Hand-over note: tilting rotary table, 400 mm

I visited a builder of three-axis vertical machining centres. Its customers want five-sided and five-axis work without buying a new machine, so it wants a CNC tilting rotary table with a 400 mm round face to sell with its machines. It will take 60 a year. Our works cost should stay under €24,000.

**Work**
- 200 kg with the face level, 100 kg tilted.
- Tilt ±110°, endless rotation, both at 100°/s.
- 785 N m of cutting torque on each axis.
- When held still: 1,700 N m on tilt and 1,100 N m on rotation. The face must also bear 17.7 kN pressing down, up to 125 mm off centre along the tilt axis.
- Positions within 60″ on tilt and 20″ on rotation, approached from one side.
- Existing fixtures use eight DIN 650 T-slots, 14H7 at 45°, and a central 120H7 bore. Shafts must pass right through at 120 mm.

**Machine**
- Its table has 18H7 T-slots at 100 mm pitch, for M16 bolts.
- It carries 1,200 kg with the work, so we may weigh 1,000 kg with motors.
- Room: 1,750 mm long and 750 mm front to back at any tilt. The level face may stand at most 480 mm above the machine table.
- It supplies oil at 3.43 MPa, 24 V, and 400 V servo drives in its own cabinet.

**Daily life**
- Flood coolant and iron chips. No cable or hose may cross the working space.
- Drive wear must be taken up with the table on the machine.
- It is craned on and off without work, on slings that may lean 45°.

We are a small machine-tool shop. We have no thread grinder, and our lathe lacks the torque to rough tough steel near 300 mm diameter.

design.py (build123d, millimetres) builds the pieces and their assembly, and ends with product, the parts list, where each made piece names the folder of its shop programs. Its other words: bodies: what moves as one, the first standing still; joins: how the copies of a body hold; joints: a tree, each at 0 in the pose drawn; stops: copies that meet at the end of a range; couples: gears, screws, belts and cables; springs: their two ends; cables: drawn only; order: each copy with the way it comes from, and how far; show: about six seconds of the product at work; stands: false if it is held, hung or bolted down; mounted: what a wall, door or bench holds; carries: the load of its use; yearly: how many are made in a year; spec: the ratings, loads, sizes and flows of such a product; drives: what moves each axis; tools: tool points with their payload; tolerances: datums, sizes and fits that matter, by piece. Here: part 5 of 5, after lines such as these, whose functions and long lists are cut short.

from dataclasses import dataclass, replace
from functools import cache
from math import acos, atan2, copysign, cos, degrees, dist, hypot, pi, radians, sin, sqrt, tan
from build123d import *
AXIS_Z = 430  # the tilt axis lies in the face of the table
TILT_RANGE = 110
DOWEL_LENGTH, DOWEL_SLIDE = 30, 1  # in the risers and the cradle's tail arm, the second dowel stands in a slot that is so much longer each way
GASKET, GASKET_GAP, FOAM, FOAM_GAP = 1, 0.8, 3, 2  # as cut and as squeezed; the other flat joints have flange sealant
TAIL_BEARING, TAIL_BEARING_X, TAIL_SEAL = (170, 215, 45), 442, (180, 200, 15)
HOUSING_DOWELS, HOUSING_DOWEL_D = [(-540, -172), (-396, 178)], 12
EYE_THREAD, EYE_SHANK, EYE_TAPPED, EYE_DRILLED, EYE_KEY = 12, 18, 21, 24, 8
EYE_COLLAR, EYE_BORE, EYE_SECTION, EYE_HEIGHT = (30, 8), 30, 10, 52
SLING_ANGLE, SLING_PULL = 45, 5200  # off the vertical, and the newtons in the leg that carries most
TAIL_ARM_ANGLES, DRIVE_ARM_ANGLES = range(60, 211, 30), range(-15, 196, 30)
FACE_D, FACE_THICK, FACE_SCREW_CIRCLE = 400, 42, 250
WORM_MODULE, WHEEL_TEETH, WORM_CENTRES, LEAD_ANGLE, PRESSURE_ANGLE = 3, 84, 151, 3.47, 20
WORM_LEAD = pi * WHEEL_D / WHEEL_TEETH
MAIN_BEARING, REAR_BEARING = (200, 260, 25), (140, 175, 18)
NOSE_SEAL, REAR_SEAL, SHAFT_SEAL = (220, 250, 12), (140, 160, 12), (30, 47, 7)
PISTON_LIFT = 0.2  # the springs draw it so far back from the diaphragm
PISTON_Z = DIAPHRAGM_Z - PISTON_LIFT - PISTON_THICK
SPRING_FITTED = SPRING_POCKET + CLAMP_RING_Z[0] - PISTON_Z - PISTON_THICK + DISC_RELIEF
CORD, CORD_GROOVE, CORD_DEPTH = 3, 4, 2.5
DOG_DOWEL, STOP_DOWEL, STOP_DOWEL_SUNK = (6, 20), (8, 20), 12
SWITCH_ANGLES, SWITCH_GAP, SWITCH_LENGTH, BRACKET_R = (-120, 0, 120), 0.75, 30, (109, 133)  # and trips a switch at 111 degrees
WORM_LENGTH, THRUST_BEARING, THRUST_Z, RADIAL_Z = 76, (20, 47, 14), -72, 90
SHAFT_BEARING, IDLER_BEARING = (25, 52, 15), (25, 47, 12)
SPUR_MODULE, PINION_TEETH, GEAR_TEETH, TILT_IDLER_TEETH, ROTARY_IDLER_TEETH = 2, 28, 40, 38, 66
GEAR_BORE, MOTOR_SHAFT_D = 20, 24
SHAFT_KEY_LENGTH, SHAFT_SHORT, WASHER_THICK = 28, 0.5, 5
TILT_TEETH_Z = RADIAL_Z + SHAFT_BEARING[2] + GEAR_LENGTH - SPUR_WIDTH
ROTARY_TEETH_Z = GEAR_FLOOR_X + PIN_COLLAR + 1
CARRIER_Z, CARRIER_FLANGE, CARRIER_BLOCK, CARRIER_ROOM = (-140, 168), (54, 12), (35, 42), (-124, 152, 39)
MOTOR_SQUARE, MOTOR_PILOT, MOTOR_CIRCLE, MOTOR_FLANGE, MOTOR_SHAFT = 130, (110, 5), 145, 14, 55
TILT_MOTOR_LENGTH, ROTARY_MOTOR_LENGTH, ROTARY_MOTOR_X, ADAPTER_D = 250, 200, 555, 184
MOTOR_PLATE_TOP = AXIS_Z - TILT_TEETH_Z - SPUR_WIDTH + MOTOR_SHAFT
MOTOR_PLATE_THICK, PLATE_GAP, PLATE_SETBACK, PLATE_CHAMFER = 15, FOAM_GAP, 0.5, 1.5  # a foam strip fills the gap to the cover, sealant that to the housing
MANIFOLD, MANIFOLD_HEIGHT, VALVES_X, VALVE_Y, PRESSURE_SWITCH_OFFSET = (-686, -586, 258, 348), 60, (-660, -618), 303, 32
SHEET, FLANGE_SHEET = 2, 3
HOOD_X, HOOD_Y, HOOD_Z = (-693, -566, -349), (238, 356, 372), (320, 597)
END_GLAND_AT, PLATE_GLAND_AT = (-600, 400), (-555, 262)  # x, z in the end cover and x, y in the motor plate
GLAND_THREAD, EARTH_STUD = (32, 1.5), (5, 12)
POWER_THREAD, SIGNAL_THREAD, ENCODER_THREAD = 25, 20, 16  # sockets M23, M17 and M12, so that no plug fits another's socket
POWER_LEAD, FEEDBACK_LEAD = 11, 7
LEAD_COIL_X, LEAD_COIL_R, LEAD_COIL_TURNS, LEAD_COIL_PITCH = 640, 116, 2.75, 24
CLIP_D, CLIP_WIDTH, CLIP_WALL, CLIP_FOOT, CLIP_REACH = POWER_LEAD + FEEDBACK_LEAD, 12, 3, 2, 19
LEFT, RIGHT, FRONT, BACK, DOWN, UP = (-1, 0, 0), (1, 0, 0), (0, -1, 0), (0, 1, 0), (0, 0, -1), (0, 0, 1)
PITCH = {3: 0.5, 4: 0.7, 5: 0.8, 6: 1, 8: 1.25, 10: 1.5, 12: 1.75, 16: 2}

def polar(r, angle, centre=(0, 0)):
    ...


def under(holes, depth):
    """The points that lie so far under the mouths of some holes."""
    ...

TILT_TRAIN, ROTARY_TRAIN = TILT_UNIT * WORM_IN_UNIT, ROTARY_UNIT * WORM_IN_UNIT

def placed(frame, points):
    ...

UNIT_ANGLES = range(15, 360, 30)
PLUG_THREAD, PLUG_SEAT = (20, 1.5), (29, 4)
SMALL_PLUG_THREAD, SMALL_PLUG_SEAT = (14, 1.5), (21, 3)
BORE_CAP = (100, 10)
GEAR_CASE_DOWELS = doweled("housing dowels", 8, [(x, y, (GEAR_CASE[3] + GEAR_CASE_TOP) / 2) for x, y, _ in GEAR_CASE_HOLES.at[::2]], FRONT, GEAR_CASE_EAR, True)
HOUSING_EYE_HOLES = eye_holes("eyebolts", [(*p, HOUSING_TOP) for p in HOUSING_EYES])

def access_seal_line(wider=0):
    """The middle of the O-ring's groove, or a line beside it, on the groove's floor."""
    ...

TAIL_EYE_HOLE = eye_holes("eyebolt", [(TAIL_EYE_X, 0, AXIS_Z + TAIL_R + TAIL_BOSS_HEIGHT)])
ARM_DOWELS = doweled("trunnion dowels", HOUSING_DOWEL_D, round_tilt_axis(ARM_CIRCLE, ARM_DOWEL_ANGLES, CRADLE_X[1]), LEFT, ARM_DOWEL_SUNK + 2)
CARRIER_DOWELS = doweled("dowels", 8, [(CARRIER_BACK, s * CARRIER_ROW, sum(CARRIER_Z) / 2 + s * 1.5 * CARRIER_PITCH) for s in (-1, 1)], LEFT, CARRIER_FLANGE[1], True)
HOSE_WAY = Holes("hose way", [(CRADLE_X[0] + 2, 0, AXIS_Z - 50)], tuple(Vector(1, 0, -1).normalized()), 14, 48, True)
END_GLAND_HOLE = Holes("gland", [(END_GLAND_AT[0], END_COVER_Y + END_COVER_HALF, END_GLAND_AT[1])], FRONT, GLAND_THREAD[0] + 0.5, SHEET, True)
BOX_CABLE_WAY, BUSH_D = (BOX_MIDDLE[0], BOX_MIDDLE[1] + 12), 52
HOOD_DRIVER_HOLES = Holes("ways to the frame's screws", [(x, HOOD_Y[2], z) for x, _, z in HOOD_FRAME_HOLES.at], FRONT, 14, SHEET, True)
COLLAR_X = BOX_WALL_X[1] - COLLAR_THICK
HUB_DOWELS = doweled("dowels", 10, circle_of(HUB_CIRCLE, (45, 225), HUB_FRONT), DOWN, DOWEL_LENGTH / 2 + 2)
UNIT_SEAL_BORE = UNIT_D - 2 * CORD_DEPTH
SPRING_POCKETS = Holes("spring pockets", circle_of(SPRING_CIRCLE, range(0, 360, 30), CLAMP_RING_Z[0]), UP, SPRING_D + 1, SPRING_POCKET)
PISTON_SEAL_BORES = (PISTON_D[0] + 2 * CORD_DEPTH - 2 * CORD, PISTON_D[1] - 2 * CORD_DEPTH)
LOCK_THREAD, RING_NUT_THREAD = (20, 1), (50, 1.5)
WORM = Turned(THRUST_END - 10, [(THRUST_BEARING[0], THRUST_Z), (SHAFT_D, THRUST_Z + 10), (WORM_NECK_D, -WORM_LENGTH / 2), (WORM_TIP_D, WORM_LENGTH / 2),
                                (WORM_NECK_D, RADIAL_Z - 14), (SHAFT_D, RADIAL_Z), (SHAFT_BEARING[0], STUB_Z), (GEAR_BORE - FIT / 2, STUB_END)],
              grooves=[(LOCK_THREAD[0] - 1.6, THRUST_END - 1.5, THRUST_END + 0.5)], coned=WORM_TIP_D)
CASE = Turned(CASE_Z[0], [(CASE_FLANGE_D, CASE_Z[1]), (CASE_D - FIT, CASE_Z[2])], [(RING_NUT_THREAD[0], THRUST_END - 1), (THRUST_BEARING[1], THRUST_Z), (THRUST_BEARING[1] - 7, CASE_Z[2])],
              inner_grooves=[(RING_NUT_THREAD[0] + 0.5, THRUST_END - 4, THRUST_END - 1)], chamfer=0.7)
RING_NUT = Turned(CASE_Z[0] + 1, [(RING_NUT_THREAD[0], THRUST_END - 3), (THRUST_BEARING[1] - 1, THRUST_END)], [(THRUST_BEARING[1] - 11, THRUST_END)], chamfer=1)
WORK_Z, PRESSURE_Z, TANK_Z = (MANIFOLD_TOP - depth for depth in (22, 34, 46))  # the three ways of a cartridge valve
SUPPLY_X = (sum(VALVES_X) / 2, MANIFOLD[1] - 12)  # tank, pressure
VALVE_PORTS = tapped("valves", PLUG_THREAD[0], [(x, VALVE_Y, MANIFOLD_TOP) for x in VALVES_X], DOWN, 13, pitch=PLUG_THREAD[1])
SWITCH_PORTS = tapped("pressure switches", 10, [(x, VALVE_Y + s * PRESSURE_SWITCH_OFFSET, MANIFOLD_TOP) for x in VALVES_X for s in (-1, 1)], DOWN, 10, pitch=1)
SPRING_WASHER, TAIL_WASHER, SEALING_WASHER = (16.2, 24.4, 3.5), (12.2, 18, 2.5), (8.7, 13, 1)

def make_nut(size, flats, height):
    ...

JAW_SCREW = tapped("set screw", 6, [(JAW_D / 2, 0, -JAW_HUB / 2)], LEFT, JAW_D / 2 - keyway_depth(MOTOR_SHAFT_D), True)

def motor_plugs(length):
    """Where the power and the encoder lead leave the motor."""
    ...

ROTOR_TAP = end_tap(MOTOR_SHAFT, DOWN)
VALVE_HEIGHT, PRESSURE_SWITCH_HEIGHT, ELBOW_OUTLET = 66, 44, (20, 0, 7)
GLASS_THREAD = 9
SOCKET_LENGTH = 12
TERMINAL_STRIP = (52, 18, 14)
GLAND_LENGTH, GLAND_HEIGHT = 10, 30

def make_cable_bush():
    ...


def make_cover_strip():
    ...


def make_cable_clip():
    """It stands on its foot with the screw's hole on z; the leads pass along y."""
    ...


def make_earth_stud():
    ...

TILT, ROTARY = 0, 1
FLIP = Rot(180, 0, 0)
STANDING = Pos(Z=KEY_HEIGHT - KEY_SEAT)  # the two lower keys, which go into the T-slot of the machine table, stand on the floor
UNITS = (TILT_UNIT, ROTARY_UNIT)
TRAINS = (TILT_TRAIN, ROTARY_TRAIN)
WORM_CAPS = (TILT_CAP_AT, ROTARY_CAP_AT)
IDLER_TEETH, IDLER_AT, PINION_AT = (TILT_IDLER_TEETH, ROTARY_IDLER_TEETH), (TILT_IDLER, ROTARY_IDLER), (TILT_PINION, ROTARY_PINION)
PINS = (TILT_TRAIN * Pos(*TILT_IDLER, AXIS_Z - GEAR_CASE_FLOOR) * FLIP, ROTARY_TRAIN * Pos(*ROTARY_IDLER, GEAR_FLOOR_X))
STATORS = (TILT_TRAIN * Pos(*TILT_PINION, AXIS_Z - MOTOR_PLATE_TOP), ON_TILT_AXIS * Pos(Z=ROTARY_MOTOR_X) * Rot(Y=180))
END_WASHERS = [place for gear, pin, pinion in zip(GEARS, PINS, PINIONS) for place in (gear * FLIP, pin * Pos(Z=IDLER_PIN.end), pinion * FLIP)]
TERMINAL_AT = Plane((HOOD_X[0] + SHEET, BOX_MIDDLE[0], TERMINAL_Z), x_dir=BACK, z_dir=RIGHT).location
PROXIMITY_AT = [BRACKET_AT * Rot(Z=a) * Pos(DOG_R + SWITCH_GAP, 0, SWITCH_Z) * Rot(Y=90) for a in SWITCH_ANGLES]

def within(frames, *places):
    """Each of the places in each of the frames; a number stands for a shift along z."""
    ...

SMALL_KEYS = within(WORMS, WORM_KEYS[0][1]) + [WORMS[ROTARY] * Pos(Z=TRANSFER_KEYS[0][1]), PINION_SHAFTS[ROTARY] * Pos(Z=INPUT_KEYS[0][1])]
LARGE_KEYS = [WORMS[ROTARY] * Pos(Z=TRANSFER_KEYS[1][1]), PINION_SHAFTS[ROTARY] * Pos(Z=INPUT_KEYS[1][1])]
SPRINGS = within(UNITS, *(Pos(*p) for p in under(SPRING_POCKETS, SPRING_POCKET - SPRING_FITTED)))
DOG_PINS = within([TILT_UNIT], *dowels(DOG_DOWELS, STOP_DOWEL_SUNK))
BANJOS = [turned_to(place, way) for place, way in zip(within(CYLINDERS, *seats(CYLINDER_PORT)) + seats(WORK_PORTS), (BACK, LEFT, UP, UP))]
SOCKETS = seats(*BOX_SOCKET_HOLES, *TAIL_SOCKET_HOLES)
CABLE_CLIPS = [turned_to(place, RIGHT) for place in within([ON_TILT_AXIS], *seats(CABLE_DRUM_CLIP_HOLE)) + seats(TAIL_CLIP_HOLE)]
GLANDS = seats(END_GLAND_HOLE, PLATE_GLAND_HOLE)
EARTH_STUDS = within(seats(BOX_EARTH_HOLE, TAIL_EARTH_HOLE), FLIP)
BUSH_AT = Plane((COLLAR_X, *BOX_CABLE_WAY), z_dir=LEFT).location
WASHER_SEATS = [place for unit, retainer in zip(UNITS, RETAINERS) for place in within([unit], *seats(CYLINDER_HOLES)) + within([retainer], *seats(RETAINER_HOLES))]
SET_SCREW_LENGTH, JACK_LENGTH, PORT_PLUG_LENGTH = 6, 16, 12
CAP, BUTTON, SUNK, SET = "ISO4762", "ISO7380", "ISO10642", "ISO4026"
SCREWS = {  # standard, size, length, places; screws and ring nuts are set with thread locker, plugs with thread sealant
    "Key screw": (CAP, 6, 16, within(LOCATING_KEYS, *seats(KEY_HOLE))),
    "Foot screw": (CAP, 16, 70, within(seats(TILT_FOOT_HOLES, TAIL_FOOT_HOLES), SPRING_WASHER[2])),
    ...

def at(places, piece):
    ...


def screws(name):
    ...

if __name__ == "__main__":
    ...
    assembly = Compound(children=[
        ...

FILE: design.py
        STANDING * GLANDS[0] * Pos(Z=-SHEET - 5) * make_nut(GLAND_THREAD[0], 36, 5),  # Gland nut
        STANDING * BUSH_AT * make_cable_bush(),  # Cable bush
        *at(CABLE_CLIPS, make_cable_clip()),  # Cable clip
        *at(within(CABLE_CLIPS, Pos(Z=-SHEET) * FLIP), make_nut(5, 8, 4.7)),  # Clip nut
        STANDING * make_cover_strip(),  # Cover strip
        *at(EARTH_STUDS, make_earth_stud()),  # Earth stud
        *at(within(EARTH_STUDS, SHEET), make_nut(EARTH_STUD[0], 8, 4.7)),  # Earth nut
        *screws("Key screw"),  # Key screw
        *screws("Foot screw"),  # Foot screw
        *screws("Housing screw"),  # Housing screw
        *screws("Tail foot screw"),  # Tail foot screw
        *screws("Data plate screw"),  # Data plate screw
        *screws("Access plate screw"),  # Access plate screw
        *screws("Top plate screw"),  # Top plate screw
        *screws("Worm cap screw"),  # Worm cap screw
        *screws("Core plug"),  # Core plug
        *screws("Pad plug"),  # Pad plug
        *screws("Tail ring screw"),  # Tail ring screw
        *screws("Retainer screw"),  # Retainer screw
        *screws("Hub screw"),  # Hub screw
        *screws("Wheel screw"),  # Wheel screw
        *screws("Disc screw"),  # Disc screw
        *screws("Cylinder screw"),  # Cylinder screw
        *screws("Short cylinder screw"),  # Short cylinder screw
        *screws("Case screw"),  # Case screw
        *screws("Jack screw"),  # Jack screw
        *screws("End screw"),  # End screw
        *screws("Coupling screw"),  # Coupling screw
        *screws("Motor screw"),  # Motor screw
        *screws("Carrier screw"),  # Carrier screw
        *screws("Arm screw"),  # Arm screw
        *screws("Arm cover screw"),  # Arm cover screw
        *screws("Bottom cover screw"),  # Bottom cover screw
        *screws("Adapter screw"),  # Adapter screw
        *screws("Faceplate screw"),  # Faceplate screw
        *screws("Sleeve screw"),  # Sleeve screw
        *screws("Dog screw"),  # Dog screw
        *screws("Stop screw"),  # Stop screw
        *screws("Bracket screw"),  # Bracket screw
        *screws("Gear case screw"),  # Gear case screw
        *screws("Motor plate screw"),  # Motor plate screw
        *screws("Manifold screw"),  # Manifold screw
        *screws("Gallery plug"),  # Gallery plug
        *screws("End cover screw"),  # End cover screw
        *screws("Motor cover screw"),  # Motor cover screw
        *screws("Cover frame screw"),  # Cover frame screw
        *screws("Hatch screw"),  # Hatch screw
        *screws("Tie screw"),  # Tie screw
        *screws("Clip screw"),  # Clip screw
        *screws("Drum screw"),  # Drum screw
        *screws("Collar screw"),  # Collar screw
        *screws("Terminal screw"),  # Terminal screw
        *screws("Box screw"),  # Box screw
        *screws("Tail cover screw"),  # Tail cover screw
        *screws("Tail lid screw"),  # Tail lid screw
    ])


# ---------------------------------------------------------------- product

IRON, STEEL, SHEET_STEEL, C45, ALLOY, CASE_STEEL = "cast iron", "mild steel S235", "steel DC01", "steel C45", "alloy steel 42CrMo4", "case-hardening steel 16MnCr5"
GREY, BLACK, BRIGHT, DARK = "light grey paint", "black paint", "steel", "blackened steel"
MADE = [
    (IRON, GREY, "Base plate, Tilt riser, Tail riser, Tilt housing, Tail housing, Cradle, Gear case, Worm carrier"),
    (STEEL, GREY, "Housing access plate, Cradle access plate, Arm cover, Bottom cover, Worm cap"),
    (STEEL, BLACK, "Top plate, Motor plate, Box collar, Tail cover frame, Motor cover frame"),
    (STEEL, "zinc steel", "Switch bracket"),
    (C45, "zinc steel", "Dog plate, Stop block"),
    (SHEET_STEEL, BLACK, "End cover wall, End cover floor, End cover lid, End cover flange, Motor cover wall, Motor cover roof, Connector box wall, "
                         "Connector box floor, Connector box lid, Tail cover wall, Tail cover floor, Tail cover plate, Tail cover lid, Roof plate, Hatch, Cable drum"),
    (ALLOY, BRIGHT, "Tilt spindle, Rotary spindle, Trunnion"),
    (C45, BRIGHT, "Faceplate, Locating key, Tail ring, Centre sleeve, Bearing spacer, Bearing retainer, Wheel hub, Clamp ring, Clamp piston, Clamp cylinder, Bearing case, "
                  "Ring nut, Idler pin, End washer, Transfer shaft, Input shaft, Coupling, Motor adapter"),
    ("wear steel 450 HB", BRIGHT, "Worm"),
    (CASE_STEEL, BRIGHT, "Driven gear, Pinion, Tilt idler, Rotary idler"),
    ("phosphor bronze", "bronze", "Worm wheel"),
    ("spring steel", BRIGHT, "Clamp disc, Piston spring, Clamp diaphragm, Seat ring"),
    ("aluminium 6061-T6", "aluminium", "Manifold"),
    ("aluminium 5052-H32", BLACK, "Data plate"),
    ("rubber NBR", "black rubber", "Top gasket, Cap gasket, Hatch gasket, Box gasket"),
    ("foam", "black rubber", "Lid gasket, Cover gasket")]
pieces = {name: {"folder": name.lower().replace(" ", "_"), "material": material, "finish": finish} for material, finish, names in MADE for name in names.split(", ")}
pieces |= {name: {"bought": f"{standard} M{size}x{length}", "finish": "zinc steel" if standard == BUTTON else DARK} for name, (standard, size, length, _) in SCREWS.items()}


def thread(male, d, pitch, z0, z1):
    return {"threads": [{"male": male, "d": d, "pitch": pitch, "from": [0, 0, z0], "to": [0, 0, z1]}]}


def bought(name, grams, material=BRIGHT, finish=None):
    return {"bought": name, "grams": grams, "material": material, "finish": finish or material}


def sizes(size):
    return " x ".join(map(str, size))


for name, title, size, grams in (("Main", "crossed roller bearing RB 20025", MAIN_BEARING, 4000), ("Rear", "ball bearing 61828", REAR_BEARING, 1000),
                                 ("Tail", "needle bearing NA 4834", TAIL_BEARING, 4000), ("Thrust", "angular contact bearing 7204 B-2RS, sealed and greased for life, for paired mounting", THRUST_BEARING, 110),
                                 ("Shaft", "ball bearing 6205-2RS", SHAFT_BEARING, 130), ("Idler", "ball bearing 6005-2RS", IDLER_BEARING, 80)):
    pieces |= {f"{name} bearing {ring_name} ring": bought(f"{title}, {sizes(size)}", round(share * grams)) for ring_name, share in (("inner", 0.4), ("outer", 0.6))}
for name, title, grams in (("Tilt", "AC servo motor 400 V 4.2 kW 20 N m 2000 rpm with absolute encoder, thermal protector and 24 V brake", 15500),
                           ("Rotary", "AC servo motor 400 V 3.1 kW 15 N m 2000 rpm with absolute encoder and thermal protector", 12000)):
    pieces[f"{name} stator"] = bought(title, grams, "aluminium", BLACK)
    pieces[f"{name} rotor"] = bought(title, 950) | thread(False, ROTOR_TAP.tap, ROTOR_TAP.pitch, MOTOR_SHAFT, MOTOR_SHAFT - ROTOR_TAP.thread)
for name, size, grams in (("Nose", NOSE_SEAL, 190), ("Rear", REAR_SEAL, 90), ("Tail", TAIL_SEAL, 140), ("Shaft", SHAFT_SEAL, 15)):
    pieces[f"{name} seal"] = bought(f"radial lip seal with dust lip, DIN 3760 AS {sizes(size)} NBR", grams, "rubber NBR", "black rubber")
for name, seal_bore in zip(("Inner piston seal", "Outer piston seal", "Cylinder seal", "Retainer seal"), (*PISTON_SEAL_BORES, UNIT_SEAL_BORE, UNIT_SEAL_BORE)):
    pieces[name] = {"bought": f"ORING {seal_bore:g}x{CORD}", "material": "rubber NBR"}
for name, size, title, grams in (("Socket", POWER_THREAD, "power socket M23, 8 poles with earth, 630 V 28 A", 60), ("Signal socket", SIGNAL_THREAD, "signal socket M17, 17 poles, 60 V 3.6 A", 35),
                                 ("Encoder socket", ENCODER_THREAD, "feedback socket M12, 12 poles, shielded, 30 V 1.5 A", 20)):
    pieces[name] = bought(f"keyed panel {title}", grams, "brass", "nickel") | thread(True, size, 1.5, 0, -SOCKET_LENGTH)
    pieces[f"{name} nut"] = bought(f"lock nut M{size} x 1.5", round(grams / 6), "brass", "nickel") | thread(False, size, 1.5, 0, 4)
for name, d in (("Housing dowel", HOUSING_DOWEL_D), ("Arm dowel", ARM_DOWELS.d), ("Gear case dowel", GEAR_CASE_DOWELS.d), ("Hub dowel", HUB_DOWELS.d)):
    pieces[name] = {"bought": f"ISO2338 {d}x{DOWEL_LENGTH}"}
for name in ("Eyebolt", "Tail eyebolt"):
    pieces[name] = (bought(f"swivel eyebolt M{EYE_THREAD} x {EYE_SHANK} to EN 1677-1, WLL 750 kg in every direction (RUD VRS-M12 or equal)", 135, finish="zinc steel")
                    | thread(True, EYE_THREAD, PITCH[EYE_THREAD], 0, -EYE_SHANK))
JAW_COUPLING = "backlash-free jaw coupling, size 24, 60 N m"
pieces |= {
    "Shaft hub": bought(f"keyed hub {GEAR_BORE}H7 of a {JAW_COUPLING}", 190, "aluminium"),
    "Motor hub": bought(f"keyed hub {MOTOR_SHAFT_D}H7 of a {JAW_COUPLING}", 180, "aluminium")
    | {"threads": [{"male": False, "d": JAW_SCREW.tap, "pitch": JAW_SCREW.pitch, "from": list(JAW_SCREW.at[0]), "to": list(under(JAW_SCREW, JAW_SCREW.depth)[0])}]},
    "Spider": bought(f"spider, 98 Shore A, of a {JAW_COUPLING}", 17, "TPU", "red plastic"),
    "Access seal": bought(f"O-ring {access_seal_line().outer_wire().length / pi - CORD:.0f} x {CORD} NBR 70, laid in a groove with round corners", 5, "rubber NBR", "black rubber"),
    "Bore cap": bought(f"sealing cap VK {sizes(BORE_CAP)} NBR", 70, "rubber NBR", "black rubber"),
    "Lock nut": bought("self-locking bearing nut M20 x 1", 20) | thread(False, *LOCK_THREAD, 0, 6),
    "Small key": bought(f"parallel key DIN 6885 A 6 x 6 x {SHAFT_KEY_LENGTH}", 8),
    "Large key": bought(f"parallel key DIN 6885 A 8 x 7 x {SHAFT_KEY_LENGTH}", 12),
    "Circlip": bought("circlip DIN 472 52 x 2", 8, "spring steel", DARK) | {"flexible": True},
    "Stop pin": bought(f"hardened dowel pin ISO 8734 {sizes(STOP_DOWEL)}", 8),
    "Dog dowel": bought(f"hardened dowel pin ISO 8734 {sizes(DOG_DOWEL)}", 4),
    "Carrier dowel": {"bought": f"ISO2338 {CARRIER_DOWELS.d}x{2 * CARRIER_FLANGE[1]}"},
    "Foot washer": bought("spring washer DIN 7980 16", 7, "spring steel", DARK),
    "Tail foot washer": bought("spring washer DIN 7980 12", 3, "spring steel", DARK),
    "Sealing washer": bought(f"bonded sealing washer, steel with an NBR lip, {sizes(SEALING_WASHER)}", 0.5, finish="zinc steel"),
    "Grease nipple": bought("grease nipple DIN 71412 M6", 3, finish="zinc steel") | thread(True, 6, PITCH[6], 0, -5),
    "Oil plug": bought("screw plug DIN 908 M20 x 1.5", 42, finish="zinc steel") | thread(True, *PLUG_THREAD, 0, -14),
    "Sight glass": bought("oil sight glass M20 x 1.5 with seal", 15, "aluminium") | thread(True, *PLUG_THREAD, 0, -GLASS_THREAD),
    "Port plug": bought("screw plug DIN 908 M14 x 1.5", 20, finish="zinc steel") | thread(True, *SMALL_PLUG_THREAD, 0, -PORT_PLUG_LENGTH),
    "Grease cup": bought("grease cup M10 x 1", 40, finish="zinc steel") | thread(True, 10, 1, 0, -6),
    "Banjo": bought("banjo fitting M10 x 1 for hose DN4, 250 bar", 30, finish="zinc steel") | thread(True, 10, 1, 0, -7),
    "Solenoid valve": bought("3/2 cartridge solenoid valve 24 V 18 W, 210 bar", 380, finish=DARK) | thread(True, *PLUG_THREAD, 0, -10),
    "Pressure switch": bought("pressure switch 24 V 2 A, 1 to 50 bar", 80, finish="zinc steel") | thread(True, 10, 1, 0, -8),
    "Supply coupling": bought("hydraulic quick coupling M14 x 1.5", 55, finish="zinc steel") | thread(True, *SMALL_PLUG_THREAD, 0, -8),
    "Proximity switch": bought("inductive proximity switch M8 x 30, 24 V PNP", 12, "stainless steel") | thread(True, 8, 1, 0, SWITCH_LENGTH),
    "Switch nut": {"bought": "ISO4035 M8x1"},
    "Blanking plug": bought(f"sealing plug IP67 for a {HOOD_DRIVER_HOLES.d} mm hole", 1, "rubber NBR", "black rubber"),
    "Clinch nut": {"bought": "CLINCH M4"},
    "Tie nut": {"bought": "ISO4032 M5"},
    "Terminal strip": bought("pluggable terminal strip with keyed plugs, 16 ways, 24 V 10 A", 30, "PA6", "grey plastic"),
    "Cable gland": bought("split cable gland M32 x 1.5 with an insert for five leads", 30, "PA6", "black plastic") | thread(True, *GLAND_THREAD, 0, -GLAND_LENGTH),
    "Gland nut": bought("lock nut M32 x 1.5", 14, "brass", "nickel") | thread(False, *GLAND_THREAD, 0, 5),
    "Cable bush": bought(f"cable bush for a {BUSH_D} mm hole", 6, "PA6", "black plastic"),
    "Cable clip": bought(f"rubber-lined P-clip DIN 3016, {CLIP_D} x {CLIP_WIDTH}", 11, finish="zinc steel"),
    "Clip nut": {"bought": "ISO4032 M5"},
    "Cover strip": bought(f"self-adhesive closed-cell sealing tape {MOTOR_PLATE_THICK} x {FOAM}", 4, "foam", "black rubber"),
    "Earth stud": {"bought": "STUD M{}x{}".format(*EARTH_STUD)},
    "Earth nut": {"bought": f"ISO4032 M{EARTH_STUD[0]}"}}
pieces["Worm"] |= thread(True, *LOCK_THREAD, WORM.start, WORM.grooves[0][1])
pieces["Bearing case"] |= thread(False, *RING_NUT_THREAD, CASE.start, CASE.inner_grooves[0][1])
pieces["Ring nut"] |= thread(True, *RING_NUT_THREAD, RING_NUT.start, RING_NUT.outside[0][1])


def one(*names):
    return [f"{name}-1" for name in names]


def numbered(name, first, last=0):
    return [f"{name}-{n}" for n in range(first, max(first, last) + 1)]


EACH_AXIS = {"Piston spring": len(SPRING_POCKETS.at), "Hub dowel": len(HUB_DOWELS.at), "Sealing washer": len(WASHER_SEATS) // 2}
EACH_AXIS |= {f"{name} bearing {side} ring": 2 for name in ("Thrust", "Idler") for side in ("inner", "outer")}


def of_axis(axis, *names):
    """The copies of these pieces that belong to one axis."""
    counts = [len(SCREWS[name][3]) // 2 if name in SCREWS else EACH_AXIS.get(name, 1) for name in names]
    return [copy for name, count in zip(names, counts) for copy in numbered(name, axis * count + 1, (axis + 1) * count)]


def every(*names):
    return [copy for name in names for copy in numbered(name, 1, len(SCREWS[name][3]))]


def bearing(name, n):
    return [f"{name} bearing inner ring-{n}", f"{name} bearing outer ring-{n}"]


def end_fixing(axis, n):
    """Washer and screw on the driven gear (1), the idler pin (2) or the pinion (3)."""
    return [f"End washer-{3 * axis + n}", f"End screw-{3 * axis + n}"]


AXIS_NAMES, CARRIERS, LINKS = ("Tilt", "Rotary"), ("frame", "cradle"), ("cradle", "table")
ON_SPINDLE = ("Wheel hub", "Worm wheel", "Clamp disc", "Hub screw", "Hub dowel", "Wheel screw", "Disc screw", "Main bearing inner ring", "Rear bearing inner ring")
ROUND_SPINDLE = ("Bearing retainer", "Retainer screw", "Main bearing outer ring", "Rear bearing outer ring", "Nose seal", "Rear seal", "Clamp ring", "Clamp cylinder",
                 "Cylinder seal", "Cylinder screw", "Short cylinder screw", "Piston spring", "Banjo", "Bearing case", "Ring nut", "Case screw", "Jack screw",
                 "Thrust bearing outer ring", "Idler pin", "Idler bearing inner ring", "Motor screw", "Clamp diaphragm", "Seat ring", "Retainer seal", "Sealing washer", "Shaft seal",
                 "Worm cap", "Cap gasket", "Worm cap screw")
bodies = {
    "frame": one("Base plate"),
    "cradle": one("Cradle", "Cradle access plate", "Arm cover", "Bottom cover", "Tilt spindle", "Bearing spacer", "Dog plate", "Worm carrier", "Trunnion", "Motor adapter",
                  "Rotary stator", "Tail bearing inner ring", "Sight glass", "Cable drum", "Cable clip", "Clip screw", "Clip nut")
    + of_axis(TILT, *ON_SPINDLE) + of_axis(ROTARY, *ROUND_SPINDLE, "Access plate screw") + end_fixing(ROTARY, 2)
    + every("Carrier screw", "Arm screw", "Arm cover screw", "Bottom cover screw", "Adapter screw", "Dog screw", "Pad plug", "Drum screw") + numbered("Dog dowel", 1, len(DOG_PINS)) + numbered("Arm dowel", 1, 2)
    + numbered("Shaft bearing outer ring", 2, 5) + numbered("Circlip", 1, 2) + numbered("Carrier dowel", 1, 2) + numbered("Oil plug", 2, 3) + ["Oil plug-6"],
    "table": one("Faceplate", "Centre sleeve", "Rotary spindle") + of_axis(ROTARY, *ON_SPINDLE) + every("Faceplate screw", "Sleeve screw")}
joints, couples, stops, drives, springs, joins = [], [], [], [], [], []
RATIO = WHEEL_TEETH * GEAR_TEETH / PINION_TEETH
MOTOR_TORQUES, MOTOR_PEAK, MOTOR_RPM, EFFICIENCY = (20, 15), 25, 2000, 0.45  # at a slow feed; the drives limit the peak to what the bronze teeth bear


def standing(point):
    return list(Vector(point) + STANDING.position)


def joint(name, kind, on, moves, frame, **words):
    return {"name": name, "type": kind, "on": on, "moves": moves, "at": standing(frame.position), "axis": list(frame.z_axis.direction), **words}


for axis, title in enumerate(AXIS_NAMES):
    name, on, n = title.lower(), CARRIERS[axis], axis + 1
    worm, idler, rotor, piston = (f"{name} {part}" for part in ("worm", "idler", "rotor", "clamp"))
    bodies[worm] = of_axis(axis, "Worm", "Driven gear", "Lock nut", "Small key", "Thrust bearing inner ring", "Shaft bearing inner ring") + end_fixing(axis, 1)
    bodies[idler] = one(f"{title} idler") + of_axis(axis, "Idler bearing outer ring")
    bodies[rotor] = one(f"{title} rotor") + of_axis(axis, "Pinion") + end_fixing(axis, 3)
    bodies[piston] = of_axis(axis, "Clamp piston", "Inner piston seal", "Outer piston seal")
    joints += [joint(name, "hinge", on, LINKS[axis], UNITS[axis], **({"range": [-TILT_RANGE, TILT_RANGE]} if axis == TILT else {})),
               joint(worm, "hinge", on, worm, TRAINS[axis]),
               joint(idler, "hinge", on, idler, TRAINS[axis] * Pos(*IDLER_AT[axis], (TILT_TEETH_Z, ROTARY_TEETH_Z)[axis])),
               joint(rotor, "hinge", on, rotor, TRAINS[axis] * Pos(*PINION_AT[axis], (TILT_TEETH_Z, ROTARY_TEETH_Z)[axis])),
               joint(piston, "slide", on, piston, UNITS[axis] * Pos(Z=PISTON_Z), range=[0, PISTON_LIFT], holds_by="load")]
    couples += [{"follows": worm, "drive": name, "ratio": WHEEL_TEETH, "between": [f"Worm-{n}", f"Worm wheel-{n}"]},
                {"follows": idler, "drive": worm, "ratio": -GEAR_TEETH / IDLER_TEETH[axis], "between": [f"{title} idler-1", f"Driven gear-{n}"]},
                {"follows": rotor, "drive": idler, "ratio": -IDLER_TEETH[axis] / PINION_TEETH, "between": [f"Pinion-{n}", f"{title} idler-1"]}]
    stops += [{"joint": piston, "at": end, "between": of_axis(axis, "Clamp piston", other)} for end, other in ((0, "Clamp cylinder"), (PISTON_LIFT, "Clamp diaphragm"))]
    drives.append({"joint": name, "by": one(f"{title} stator", f"{title} rotor"), "rated": round(MOTOR_TORQUES[axis] * RATIO * EFFICIENCY), "peak": round(MOTOR_PEAK * RATIO * EFFICIENCY),
                   "speed": MOTOR_RPM * 6 / RATIO, "brake": axis == TILT})
    springs += [{"copy": copy, "from": [piston, standing(place.position)], "to": [on, standing((place * Pos(Z=SPRING_FITTED)).position)]}
                for copy, place in zip(of_axis(axis, "Piston spring"), SPRINGS[axis * len(SPRING_POCKETS.at):])]
    joins += [[*of_axis(axis, *pair), "press"] for pair in (("Nose seal", "Bearing retainer"), ("Rear seal", "Clamp cylinder"), ("Shaft bearing inner ring", "Worm"))]
    joins += [[f"Idler pin-{n}", ("Gear case-1", "Cradle-1")[axis], "press"], [f"Shaft seal-{n}", ("Tilt housing-1", "Cradle-1")[axis], "press"]]
    joins += [[copy, f"{title} spindle-1", "press"] for copy in of_axis(axis, "Hub dowel")]
    joins += [[copy, f"{title} idler-1", "press"] for copy in of_axis(axis, "Idler bearing outer ring")]
bodies["rotary worm"] += one("Transfer shaft", "Coupling", "Coupling screw", "Large key") + ["Small key-3", "Shaft bearing inner ring-3"]
bodies["rotary rotor"] += one("Input shaft", "Shaft hub", "Spider", "Motor hub") + ["Coupling screw-2", "Large key-2", "Small key-4"] + numbered("Shaft bearing inner ring", 4, 5)
joins += [[*one(*pair), "press"] for pair in (("Tail seal", "Tail ring"), ("Bore cap", "Tilt housing"), ("Cable bush", "Box collar"), ("Shaft hub", "Input shaft"))]
joins += [[copy, "Input shaft-1", "press"] for copy in numbered("Shaft bearing inner ring", 4, 5)]
joins += [["Earth stud-1", "Connector box floor-1", "press"], ["Earth stud-2", "Tail cover floor-1", "press"]]
for name, first, last, seat in (("Stop pin", 1, 2, "Stop block"), ("Dog dowel", 1, 4, "Dog plate"), ("Carrier dowel", 1, 2, "Cradle"), ("Arm dowel", 1, 1, "Cradle"),
                                ("Arm dowel", 2, 2, "Arm cover"), ("Housing dowel", 1, 2, "Tilt housing"), ("Housing dowel", 3, 4, "Tail housing"), ("Gear case dowel", 1, 2, "Tilt housing"),
                                ("Gear case dowel", 3, 4, "Gear case"), ("Clinch nut", 1, 4, "Motor cover wall")):
    joins += [[copy, f"{seat}-1", "press"] for copy in numbered(name, first, last)]
joins += [["Circlip-1", "Cradle-1", "snap"], ["Circlip-2", "Trunnion-1", "snap"], ["Cover strip-1", "Motor cover wall-1", "glue"]]
WELDED = {"End cover": (("floor", BACK), ("lid", LEFT), ("flange", RIGHT)), "Motor cover": (("roof", UP), ("frame", FRONT)), "Connector box": (("floor", BACK), ("lid", LEFT)),
          "Tail cover": (("floor", BACK), ("plate", LEFT), ("frame", RIGHT))}  # TIG seams, ground flush
joins += [[*one(f"{cover} wall", f"{cover} {part}"), "weld"] for cover, parts in WELDED.items() for part, _ in parts] + [[*one("Motor cover roof", "Roof plate"), "weld"]]


def way(body, *points):
    """A run of a cable on one body; a point without its own direction takes that of its neighbours."""
    spots = [Vector(p[:3]) for p in points]
    heads = [Vector(p[3]) if len(p) > 3 else spots[min(k + 1, len(spots) - 1)] - spots[max(k - 1, 0)] for k, p in enumerate(points)]
    return [[body, standing(spot), list(head.normalized())] for spot, head in zip(spots, heads)]


def cable(d, *runs, finish="black rubber"):
    return {"d": d, "finish": finish, "through": [point for run in runs for point in run]}


def leaving(place, point=(0, 0, 0), heading=UP):
    """Where and which way a lead leaves a part."""
    start, ahead = placed(place, [point, tuple(Vector(point) + Vector(heading))])
    return (*start, tuple(Vector(ahead) - Vector(start)))


def into_socket(n):
    return leaving(SOCKETS[n - 1], (0, 0, -SOCKET_LENGTH))


def through_collar(dy, dz):
    return [(x, BOX_CABLE_WAY[0] + dy, BOX_CABLE_WAY[1] + dz, LEFT) for x in (HOOD_X[0] + 5, COLLAR_X - 2)]


def through_glands(dx, dz):
    """Out of the end cover, down in a drip loop and up through the motor plate, so that the motor cover lifts off."""
    (x, y, z), bend, low = END_GLAND_HOLE.at[0], 28, HOOD_Z[0] - 2
    down, up, aside = Vector(x, y + GLAND_HEIGHT + bend), Vector(PLATE_GLAND_AT), Vector(dx, dz)
    across = (up - down).normalized()
    down, up = down + aside, up + aside - across * 2 * aside.dot(across)
    return [*((x + dx, y + along, z + dz, BACK) for along in (-GLAND_LENGTH - 2, GLAND_HEIGHT)), *((down.X, down.Y, level, DOWN) for level in (z - bend, low)),
            ((down.X + up.X) / 2, (down.Y + up.Y) / 2, low - (up - down).length / 2, tuple(across)), *((up.X, up.Y, level, UP) for level in (low, MOTOR_PLATE_TOP + GLAND_HEIGHT + 2))]


def to_earth(socket, stud):
    """A wire from the earth pin of a socket to a stud beside it."""
    start, end = Vector(into_socket(socket)[:3]), (EARTH_STUDS[stud - 1] * Pos(Z=EARTH_STUD[1])).position
    across = (end - start).normalized()
    start += across * 8
    return cable(3.5, way("frame", (*start, FRONT), (*((start + end) / 2 - Vector(0, (end - start).length / 2)), tuple(across)), (*end, BACK)), finish="green rubber")


def to_terminal(n):
    x, y, z = placed(TERMINAL_AT, [(3.6 * (n % 8 - 3.5), 4 if n < 8 else -4, TERMINAL_STRIP[2])])[0]
    return [(x + 22, y, z - 8 * (n > 2), (-1, 0, 0.8 * (n > 2))), (x, y, z, LEFT)]


def backward(points):
    return [(*p[:3], tuple(-v for v in p[3])) if len(p) > 3 else p for p in points[::-1]]


def in_clip(n, aside, side):
    """Where a lead that lies so far toward the tail enters (-1) or leaves (1) a clip, and which way."""
    way_through = (UP, BACK)[n - 1]
    return (*(Vector(placed(CABLE_CLIPS[n - 1], [(aside - CLIP_REACH, 0, CLIP_D / 2 + CLIP_WALL)])[0]) + Vector(way_through) * side * CLIP_WIDTH / 2), way_through)


def coiled(plug, stations, aside):
    """From a plug of the rotary motor, by stations (x, radius, angle), to the clip on the drum, and round the drum to the clip on the floor."""
    eighths = round(8 * LEAD_COIL_TURNS)
    fixed = [(x, *polar(r, angle, (0, AXIS_Z))) for x, r, angle in stations]
    first, *coil = [(LEAD_COIL_X + aside - k * LEAD_COIL_PITCH / 8, *polar(LEAD_COIL_R + LEAD_COIL_SAG.get(k, 0), 45 * k, (0, AXIS_Z))) for k in range(1, eighths)]
    return (way("cradle", plug, *fixed, in_clip(1, aside, -1), in_clip(1, aside, 1))
            + way("frame", (*first, (0, *polar(1, 132))), *coil, in_clip(2, aside, -1), in_clip(2, aside, 1)))


LEAD_COIL_SAG = {1: -7, 2: -3, 19: 6, 20: 22, 21: 44}  # by eighths of a turn: the coil rises from the drum, and at last widens down to the floor
TILT_PLUGS, ROTARY_PLUGS = ([leaving(stator, plug, FRONT) for plug in motor_plugs(length)] for stator, length in zip(STATORS, (TILT_MOTOR_LENGTH, ROTARY_MOTOR_LENGTH)))
OUTLETS = [leaving(banjo, ELBOW_OUTLET, RIGHT) for banjo in BANJOS]
SENSOR_RUNS = [[(-607, -125, 358, LEFT), (-624, -116, 382), (-626, -40, 490), (-621, 70, 470), (-610, 117, 412)],
               [(-597, 14, 571, BACK), (-612, 80, 520), (-604, 118, 422)],
               [(-607, 125, 358, LEFT), (-625, 116, 364), (-628, 100, 400), (-612, 106, 426), (-595, 126, 410)]]
COIL_STATIONS = [(-618 + 12 * k, 42) for k in range(9)] + [(-498, 35), (-466, 18), (-430, 3)]  # x and radius at each quarter turn
HOSE_COIL = [(x, *polar(r, -90 * k, (0, AXIS_Z))) for k, (x, r) in enumerate(COIL_STATIONS, 1)]
MANIFOLD_LEADS = [leaving(place, (0, 0, height)) for holes, height in ((VALVE_PORTS, VALVE_HEIGHT), (SWITCH_PORTS, PRESSURE_SWITCH_HEIGHT)) for place in holes.places()]
HOSE_X, HOSE_Z = HOSE_WAY.at[0][::2]
POWER, FEEDBACK = "orange rubber", "grey rubber"

# The drives with their breaker, the fused 24 V supply, the stop button and the hydraulic pack are in the machine. Stop and overtravel brake both axes at
#   peak torque, within 3 degrees, and then take the torque off and drop the brake. The earth of each power socket goes to its motor's frame and to a stud in its cover.
# 400 V three-phase from the tilt drive, 10 A, 13 A peak: power socket in the box, 4 x 2.5 mm2 with earth, to the plug of the tilt motor.
# 24 V from the tilt drive's brake output, 1.1 A: the same socket, 2 x 0.75 mm2 in the same cable, to the brake.
# 5 V from the tilt drive's feedback input, 0.2 A: encoder socket in the box, to the plug of the tilt encoder.
# 400 V three-phase from the rotary drive, 8 A, 13 A peak: power socket in the tail cover, 4 x 2.5 mm2 with earth, drag-chain cable, through both clips and the coil to the rotary motor.
# 5 V from the rotary drive's feedback input, 0.2 A: encoder socket in the tail cover, drag-chain cable, beside it to the rotary encoder.
# 24 V from the machine's control, 2 A: 11 poles of the signal socket, to the terminal strip; two outputs of 0.75 A to the clamp valves, four inputs from
#   the pressure switches (clamped and released) and three from the proximity switches (home and both overtravels).
# The box is wired on the bench, and its three leads go through the bush. All plugs are made through the hatch, and pulled there before the cover is lifted.
# Oil at 3.43 MPa: pressure and tank couplings under the manifold, and a hose from each valve to its cylinder.
cables = [
    cable(POWER_LEAD, way("frame", TILT_PLUGS[0], *through_collar(5, 11), (-737, 309, 506, LEFT), into_socket(3)), finish=POWER),
    cable(FEEDBACK_LEAD, way("frame", TILT_PLUGS[1], (-610, 312, 545), *through_collar(12, -7), into_socket(2)), finish=FEEDBACK),
    cable(7, way("frame", leaving(TERMINAL_AT, (-4, -4, TERMINAL_STRIP[2])), (-652, 296, 510, DOWN), *through_collar(-11, -9), (-745, 300, 462), into_socket(1))),
    cable(POWER_LEAD, coiled(ROTARY_PLUGS[0], [(670, 132, 280), (643, 138, 298), (637, 109, 323)], -FEEDBACK_LEAD / 2), way("frame", into_socket(4)), finish=POWER),
    cable(FEEDBACK_LEAD, coiled(ROTARY_PLUGS[1], [(719, 135, 279), (682, 146, 294), (655, 118, 314)], POWER_LEAD / 2), way("frame", into_socket(5)), finish=FEEDBACK),
    to_earth(3, 1), to_earth(4, 2),
    *(cable(3, way("frame", leaving(place, (0, 0, SWITCH_LENGTH)), *run, *through_glands(5 * n - 5, 6), (-566, 266, 470 - 5 * n), (-612, 272, 506 - 5 * n), *to_terminal(n)))
      for n, (place, run) in enumerate(zip(PROXIMITY_AT, SENSOR_RUNS))),
    *(cable(3.5, way("frame", lead, (lead[0] - 12, lead[1], 486), *to_terminal(n))) for n, lead in enumerate(MANIFOLD_LEADS, 3)),
    cable(7, way("frame", OUTLETS[TILT], (-596, 56, 320), (-615, 74, 360, UP), (-600, 106, 396), *through_glands(4.5, -3), (-552, 256, 425, UP), (-606, 251, 480, LEFT), (-660, 251, 425, DOWN), *backward([OUTLETS[2]]))),
    cable(7, way("frame", OUTLETS[3], (-585, 256, 436, RIGHT), (-552, 266, 402, DOWN), *backward(through_glands(-4.5, -3)), (-624, 84, 402), *HOSE_COIL),
          way("cradle", (-394, 0, AXIS_Z, RIGHT), *((HOSE_X + k, 0, HOSE_Z - k, HOSE_WAY.way) for k in (-20, 36)), (-278, 0, 275), (-228, 0, 224, RIGHT), *backward([OUTLETS[ROTARY]])))]


def put(copies, way=None, travel=0, **words):
    step = {"put": [copies] if isinstance(copies, str) else copies, **words}
    return step | {"from": [round(v, 6) for v in way], "travel": travel} if way else step


def group(name, *steps):
    return {"group": name, "steps": list(steps)}


def screwed(name, copies=None, room=60):
    """One step for each way that these screws go in."""
    _, _, length, places = SCREWS[name]
    ways = {}
    for copy in copies or every(name):
        ways.setdefault(tuple(round(v, 6) + 0 for v in places[int(copy.rsplit("-")[1]) - 1].z_axis.direction), []).append(copy)
    return [put(same, way, length + room) for way, same in ways.items()]


def capped(axis, n, room=60):
    washer, screw = end_fixing(axis, n)
    return [put(washer, END_WASHERS[3 * axis + n - 1].z_axis.direction, room), *screwed("End screw", [screw], room)]


def keyed(name, n, places):
    return put(f"{name}-{n}", places[n - 1].x_axis.direction, 30)


def keyed_in_place(n, travel):
    """A small key is led along its shaft and then into its seat."""
    place = SMALL_KEYS[n - 1]
    return put(f"Small key-{n}", path=[[round(v, 3) for v in move] for move in (place.x_axis.direction * 10, place.z_axis.direction * travel)])


def worm_group(axis):
    along, n = TRAINS[axis].z_axis.direction, axis + 1
    return group(f"worm {n}", put(f"Worm-{n}"), put(f"Bearing case-{n}", -along, 60),
                 put(bearing("Thrust", 2 * n - 1), -along, 60), put(bearing("Thrust", 2 * n), -along, 60), put(f"Lock nut-{n}", -along, 40), put(f"Ring nut-{n}", -along, 40),
                 put(f"Seat ring-{n}", along, 280))


def adjusted(axis):
    """The backlash is set with the worm in mesh, through the mouth of its cap; wear is taken up the same way, with the cradle's back tilted up so that its oil stays in."""
    out, n = WORM_CAPS[axis].z_axis.direction, axis + 1
    return [*(step for name in ("Jack screw", "Case screw") for step in screwed(name, of_axis(axis, name), 100)),
            put(f"Cap gasket-{n}", out, 30), put(f"Worm cap-{n}", out, 30), *screwed("Worm cap screw", of_axis(axis, "Worm cap screw"))]


def idler_steps(axis):
    out, n = PINS[axis].z_axis.direction, axis + 1
    return [put(f"Idler pin-{n}", out, 90),
            group(f"idler {n}", put(f"{AXIS_NAMES[axis]} idler-1"), put(bearing("Idler", 2 * n - 1), -out, 30), put(bearing("Idler", 2 * n), out, 30)),
            put(f"@idler {n}", out, 70), *capped(axis, 2)]


def spindle_steps(axis):
    """Bearing, spindle, worm wheel and clamp go into their casting."""
    nose, n = UNITS[axis].z_axis.direction, axis + 1
    cylinder_washers, retainer_washers = (of_axis(axis, "Sealing washer")[half] for half in (slice(len(UNIT_ANGLES)), slice(len(UNIT_ANGLES), None)))

    def fixed(name, room=120):
        return screwed(name, of_axis(axis, name), room)

    return [put(bearing("Main", n), nose, 220),
            group(f"retainer {n}", put(f"Bearing retainer-{n}"), put(f"Retainer seal-{n}", in_place="opened")),
            put(f"@retainer {n}", nose, 200), put(retainer_washers, nose, 200), *fixed("Retainer screw"), put(f"Nose seal-{n}", nose, 200),
            group(f"spindle {n}", put(f"{AXIS_NAMES[axis]} spindle-1"), put(of_axis(axis, "Hub dowel"), -nose, 140)),
            put(f"@spindle {n}", nose, 340), *[put("Bearing spacer-1", -nose, 200)] * (axis == TILT),
            put(f"Wheel hub-{n}", -nose, 150), *fixed("Hub screw"),
            # The spindle now runs in its main bearing. The wheel is tapped true on it, to 0.004 on a dial gauge with a ball in the tooth gaps,
            # read through the casting's window, and only then screwed tight: twelve M8 hold 3700 N m by friction.
            put(f"Worm wheel-{n}", -nose, 150), *fixed("Wheel screw"),
            put(f"Clamp ring-{n}", -nose, 80), put(f"Clamp disc-{n}", -nose, 80), *fixed("Disc screw"), put(f"Clamp diaphragm-{n}", -nose, 80), put(of_axis(axis, "Piston spring"), -nose, 80),
            group(f"piston {n}", put(f"Clamp piston-{n}"), put(f"Inner piston seal-{n}", in_place="opened"), put(f"Outer piston seal-{n}", in_place="opened")),
            group(f"cylinder {n}", put(f"Clamp cylinder-{n}"), put(f"Cylinder seal-{n}", in_place="opened"), put(f"@piston {n}", nose, 40), put(bearing("Rear", n), nose, 50),
                  put(f"Rear seal-{n}", -nose, 30), put(f"Banjo-{n}", -nose, 40)),
            put(f"@cylinder {n}", -nose, 70), put(cylinder_washers, -nose, 60), *fixed("Cylinder screw"), *fixed("Short cylinder screw")]


def welded(cover):
    return [put(f"{cover} wall-1"), *(put(f"{cover} {part}-1", side, 40) for part, side in WELDED[cover])]


def sockets(n, *names):
    return [put(f"Earth stud-{n}", BACK, 30), put(f"Earth nut-{n}", FRONT, 30),
            put([f"{name}-{n}" for name in names], BACK, 30), put([f"{name} nut-{n}" for name in names], FRONT, 30)]


def tied(first, last):
    return [*screwed("Tie screw", numbered("Tie screw", first, last)), put(numbered("Tie nut", first, last), UP, 15)]


def clipped(n):
    out = CABLE_CLIPS[n - 1].z_axis.direction
    return [put(f"Cable clip-{n}", out, 20), *screwed("Clip screw", [f"Clip screw-{n}"], 20), put(f"Clip nut-{n}", -out, 15)]


def bolted_down(first, last):
    return [put(numbered("Foot washer", first, last), UP, 40), *screwed("Foot screw", numbered("Foot screw", first, last))]


order = [
    put("Base plate-1"), put(numbered("Locating key", 1, 4), UP, 30), put(numbered("Locating key", 5, 6), DOWN, 30), *screwed("Key screw"),
    group("tilt unit", put("Tilt housing-1"), *screwed("Core plug"), *spindle_steps(TILT), worm_group(TILT),
          put("@worm 1", path=[[0, 0, 8 * WORM_LEAD], [0, 0, 255]], lead=WORM_LEAD, at=standing(TILT_TRAIN.position)), *adjusted(TILT),
          put("Shaft seal-1", DOWN, 150), put(bearing("Shaft", 1), DOWN, 140), keyed_in_place(1, 130), put("Driven gear-1", DOWN, 130), *capped(TILT, 1, 90), put("Bore cap-1", DOWN, 30),
          group("stop block", put("Stop block-1"), put(numbered("Stop pin", 1, 2), RIGHT, 30)), put("@stop block", LEFT, 30), *screwed("Stop screw"),
          group("dog plate", put("Dog plate-1"), put(numbered("Dog dowel", 1, len(DOG_PINS)), RIGHT, 30)), put("@dog plate", LEFT, 30), *screwed("Dog screw"),
          put("Top gasket-1", UP, 30), put("Top plate-1", UP, 30), *screwed("Top plate screw"),
          put("Access seal-1", FRONT, 30), put("Housing access plate-1", FRONT, 30), *screwed("Access plate screw", of_axis(TILT, "Access plate screw")),
          put("Oil plug-1", FRONT, 40), put("Oil plug-4", LEFT, 30), put("Oil plug-5", RIGHT, 50), put(numbered("Port plug", 1, 2), UP, 30), put(numbered("Eyebolt", 1, 2), UP, 40),
          put(numbered("Housing dowel", 1, 2), DOWN, 30), put("Tilt riser-1", DOWN, 30), *screwed("Housing screw", room=160), put("Data plate-1", LEFT, 30), *screwed("Data plate screw")),
    put("@tilt unit", UP, 40), *bolted_down(1, 6),
    group("cradle", put("Cradle-1"), *screwed("Pad plug"), *spindle_steps(ROTARY), put(numbered("Carrier dowel", 1, 2), BACK, 40),
          group("carrier", put("Worm carrier-1"), worm_group(ROTARY), put("@worm 2", LEFT, 300), put(bearing("Shaft", 2), RIGHT, 100),
                keyed("Small key", 2, SMALL_KEYS), put("Sight glass-1", BACK, 30)),
          put("@carrier", BACK, 130), *screwed("Carrier screw"), *adjusted(ROTARY),
          group("transfer shaft", put("Transfer shaft-1"), keyed("Large key", 1, LARGE_KEYS), put("Coupling-1", LEFT, 50), *screwed("Coupling screw", ["Coupling screw-1"])),
          put("@transfer shaft", RIGHT, 300), put("Shaft seal-2", RIGHT, 90), put(bearing("Shaft", 3), RIGHT, 80), put("Circlip-1", RIGHT, 70), keyed_in_place(3, 70),
          put("Driven gear-2", RIGHT, 70), *capped(ROTARY, 1), *idler_steps(ROTARY),
          put("Arm dowel-1", RIGHT, 30), put("Arm cover-1", RIGHT, 30), put("Arm dowel-2", RIGHT, 30), *screwed("Arm cover screw"), put("Bottom cover-1", DOWN, 30), *screwed("Bottom cover screw"),
          put("Cradle access plate-1", FRONT, 80), *screwed("Access plate screw", of_axis(ROTARY, "Access plate screw")), put(numbered("Oil plug", 2, 3), FRONT, 120), put("Oil plug-6", UP, 60)),
    put("@cradle", RIGHT, 300), *screwed("Arm screw", numbered("Arm screw", 1, len(DRIVE_ARM_ANGLES))),
    group("trunnion", put("Trunnion-1"),
          group("input shaft", put("Input shaft-1"), put(bearing("Shaft", 4), LEFT, 80), put(bearing("Shaft", 5), RIGHT, 70), keyed("Small key", 4, SMALL_KEYS), keyed("Large key", 2, LARGE_KEYS)),
          put("@input shaft", LEFT, 140), put("Circlip-2", LEFT, 80), put("Shaft hub-1", RIGHT, 50), put("Spider-1", RIGHT, 30), put("Pinion-2", LEFT, 70), *capped(ROTARY, 3)),
    group("tail ring", put("Tail ring-1"), put("Tail seal-1", RIGHT, 30)),
    group("tail unit", put("Tail housing-1"), put(bearing("Tail", 1), LEFT, 80), put("@tail ring", LEFT, 40), *screwed("Tail ring screw"), put("@trunnion", LEFT, 120),
          put(numbered("Housing dowel", 3, 4), DOWN, 30), put("Tail riser-1", DOWN, 30),
          put(numbered("Tail foot washer", 1, 4), UP, 40), *screwed("Tail foot screw"),
          put(one("Tail eyebolt", "Grease nipple"), UP, 40), put("Grease cup-1", FRONT, 40), put("Port plug-3", FRONT, 40)),
    put("@tail unit", RIGHT, 200), *screwed("Arm screw", every("Arm screw")[len(DRIVE_ARM_ANGLES):]), *bolted_down(7, 12),
    put("Centre sleeve-1", UP, 200), *screwed("Sleeve screw"), put("Faceplate-1", UP, 200), *screwed("Faceplate screw"),
    group("tail cover", *welded("Tail cover"), *sockets(2, "Socket", "Encoder socket"), *clipped(2)),
    group("cable drum", put("Motor adapter-1"), put("Cable drum-1", RIGHT, 30), *screwed("Drum screw"), *clipped(1)),
    group("rotary motor", put(one("Rotary stator", "Rotary rotor")), put("Motor hub-1", LEFT, 50), *screwed("Coupling screw", ["Coupling screw-2"])),
    put("@tail cover", RIGHT, 60), *screwed("Tail cover screw", room=260), put("@cable drum", RIGHT, 290), *screwed("Adapter screw", room=260),
    put("@rotary motor", RIGHT, 320), *screwed("Motor screw", of_axis(ROTARY, "Motor screw"), 240),
    put("Lid gasket-1", RIGHT, 30), put("Tail cover lid-1", RIGHT, 30), *screwed("Tail lid screw"),
    group("gear case", put("Gear case-1"), *idler_steps(TILT), put(numbered("Gear case dowel", 3, 4), UP, 30)),
    put(numbered("Gear case dowel", 1, 2), BACK, 30), put("@gear case", BACK, 60), *screwed("Gear case screw", room=130),
    put("Motor plate-1", UP, 300), *screwed("Motor plate screw"), put("Cable gland-2", UP, 60),
    group("tilt motor", put(one("Tilt stator", "Tilt rotor")), put("Pinion-1", DOWN, 70), *capped(TILT, 3)),
    put("@tilt motor", UP, 340), *screwed("Motor screw", of_axis(TILT, "Motor screw"), 250),
    group("valve block", put("Manifold-1"), *screwed("Gallery plug"), put(numbered("Supply coupling", 1, 2), DOWN, 30), put(numbered("Banjo", 3, 4), FRONT, 30),
          put(numbered("Solenoid valve", 1, 2), UP, 60), put(numbered("Pressure switch", 1, 4), UP, 90)),
    put("@valve block", UP, 300), *screwed("Manifold screw"),
    group("switch bracket", put("Switch bracket-1"), *(step for n, place in enumerate(PROXIMITY_AT, 1) for out in [place.z_axis.direction] for step in (
        put(f"Proximity switch-{n}", out, 50), put(f"Switch nut-{2 * n - 1}", -out, 30), put(f"Switch nut-{2 * n}", out, 40)))),
    put("@switch bracket", LEFT, 60), *screwed("Bracket screw"),
    group("end cover", *welded("End cover"), put("Cable gland-1", BACK, 30), put("Gland nut-1", FRONT, 30), *tied(1, 3)), put("@end cover", LEFT, 60), *screwed("End cover screw"),
    group("motor cover", *welded("Motor cover"), put("Roof plate-1", UP, 20), put(numbered("Clinch nut", 1, 4), FRONT, 10), put("Cover gasket-1", FRONT, 20), put("Cover strip-1", DOWN, 30),
          put("Box gasket-1", LEFT, 20), put("Box collar-1", LEFT, 20), *screwed("Collar screw"), put("Cable bush-1", LEFT, 30), put("Terminal strip-1", RIGHT, 20), *screwed("Terminal screw")),
    put("@motor cover", UP, 300), *screwed("Cover frame screw", room=170), put(numbered("Blanking plug", 1, 4), BACK, 20), *screwed("Motor cover screw"),
    group("connector box", *welded("Connector box"), *tied(4, 4), *sockets(1, "Socket", "Encoder socket", "Signal socket")), put("@connector box", LEFT, 60), *screwed("Box screw"),
    put("Hatch gasket-1", BACK, 20), put("Hatch-1", BACK, 20), *screwed("Hatch screw")]

# These pairs are clamped together and set true, and their dowel holes are then reamed through both, from the side of the first
REAMED_TOGETHER = [["Dog plate", "Tilt spindle"], ["Stop block", "Clamp cylinder"], ["Wheel hub", "Tilt spindle"], ["Wheel hub", "Rotary spindle"],
                   ["Arm cover", "Trunnion"], ["Worm carrier", "Cradle"], ["Gear case", "Tilt housing"], ["Motor plate", "Gear case"]]

SLINGS = [{"on": copy, "newtons": SLING_PULL, "way": [copysign(sin(radians(SLING_ANGLE)), -x), 0, cos(radians(SLING_ANGLE))], "at": standing((x, y, z + EYE_HEIGHT - EYE_SECTION))}
          for copy, (x, y, z) in zip(numbered("Eyebolt", 1, 2) + one("Tail eyebolt"), HOUSING_EYE_HOLES.at + TAIL_EYE_HOLE.at)]

product = {
    "name": "Two-axis CNC tilting rotary table, 400 mm",
    "yearly": 60,
    "pieces": pieces, "bodies": bodies, "joins": joins, "joints": joints, "stops": stops, "couples": couples, "drives": drives, "springs": springs,
    "tools": [{"on": "Faceplate-1", "at": standing((0, 0, AXIS_Z)), "payload_kg": 200}],  # the rating lying flat; tilted it is 100 kg
    "tolerances": {"together": REAMED_TOGETHER},
    "cables": cables,
    "order": order,
    "show": [{"move": {"tilt": 45, "rotary": 90}, "seconds": 1.2}, {"move": {"rotary": 270}, "seconds": 1.8, "steady": True},
             {"move": {"tilt": -90, "rotary": 360}, "seconds": 1.8}, {"move": {"tilt": 0}, "seconds": 1.2},
             {"move": {"tilt clamp": PISTON_LIFT, "rotary clamp": PISTON_LIFT}, "seconds": 0.3}],
    "carries": [{"on": ["Faceplate-1"], "newtons": 2000}],
    "stands": False, "mounted": ["Base plate-1"],
    "spec": {"grams": 850000,
             "loads": [{"on": "Faceplate-1", "newtons": 17700, "way": DOWN, "at": standing((FACE_SCREW_CIRCLE / 2, 0, AXIS_Z))},
                       {"joint": "tilt", "newton_metres": 785}, {"joint": "rotary", "newton_metres": 785},
                       {"in": "Clamp cylinder-1", "bar": 34.3}, {"in": "Clamp cylinder-2", "bar": 34.3}, *SLINGS],
             "flows": [{"of": "hydraulic oil", "bar": 34.3, "bore": 4, "in": standing((SUPPLY_X[1], VALVE_Y, PRESSURE_Z - 10)), "out": standing((x, MANIFOLD[2] + 14, WORK_Z))}
                       for x in VALVES_X]}}
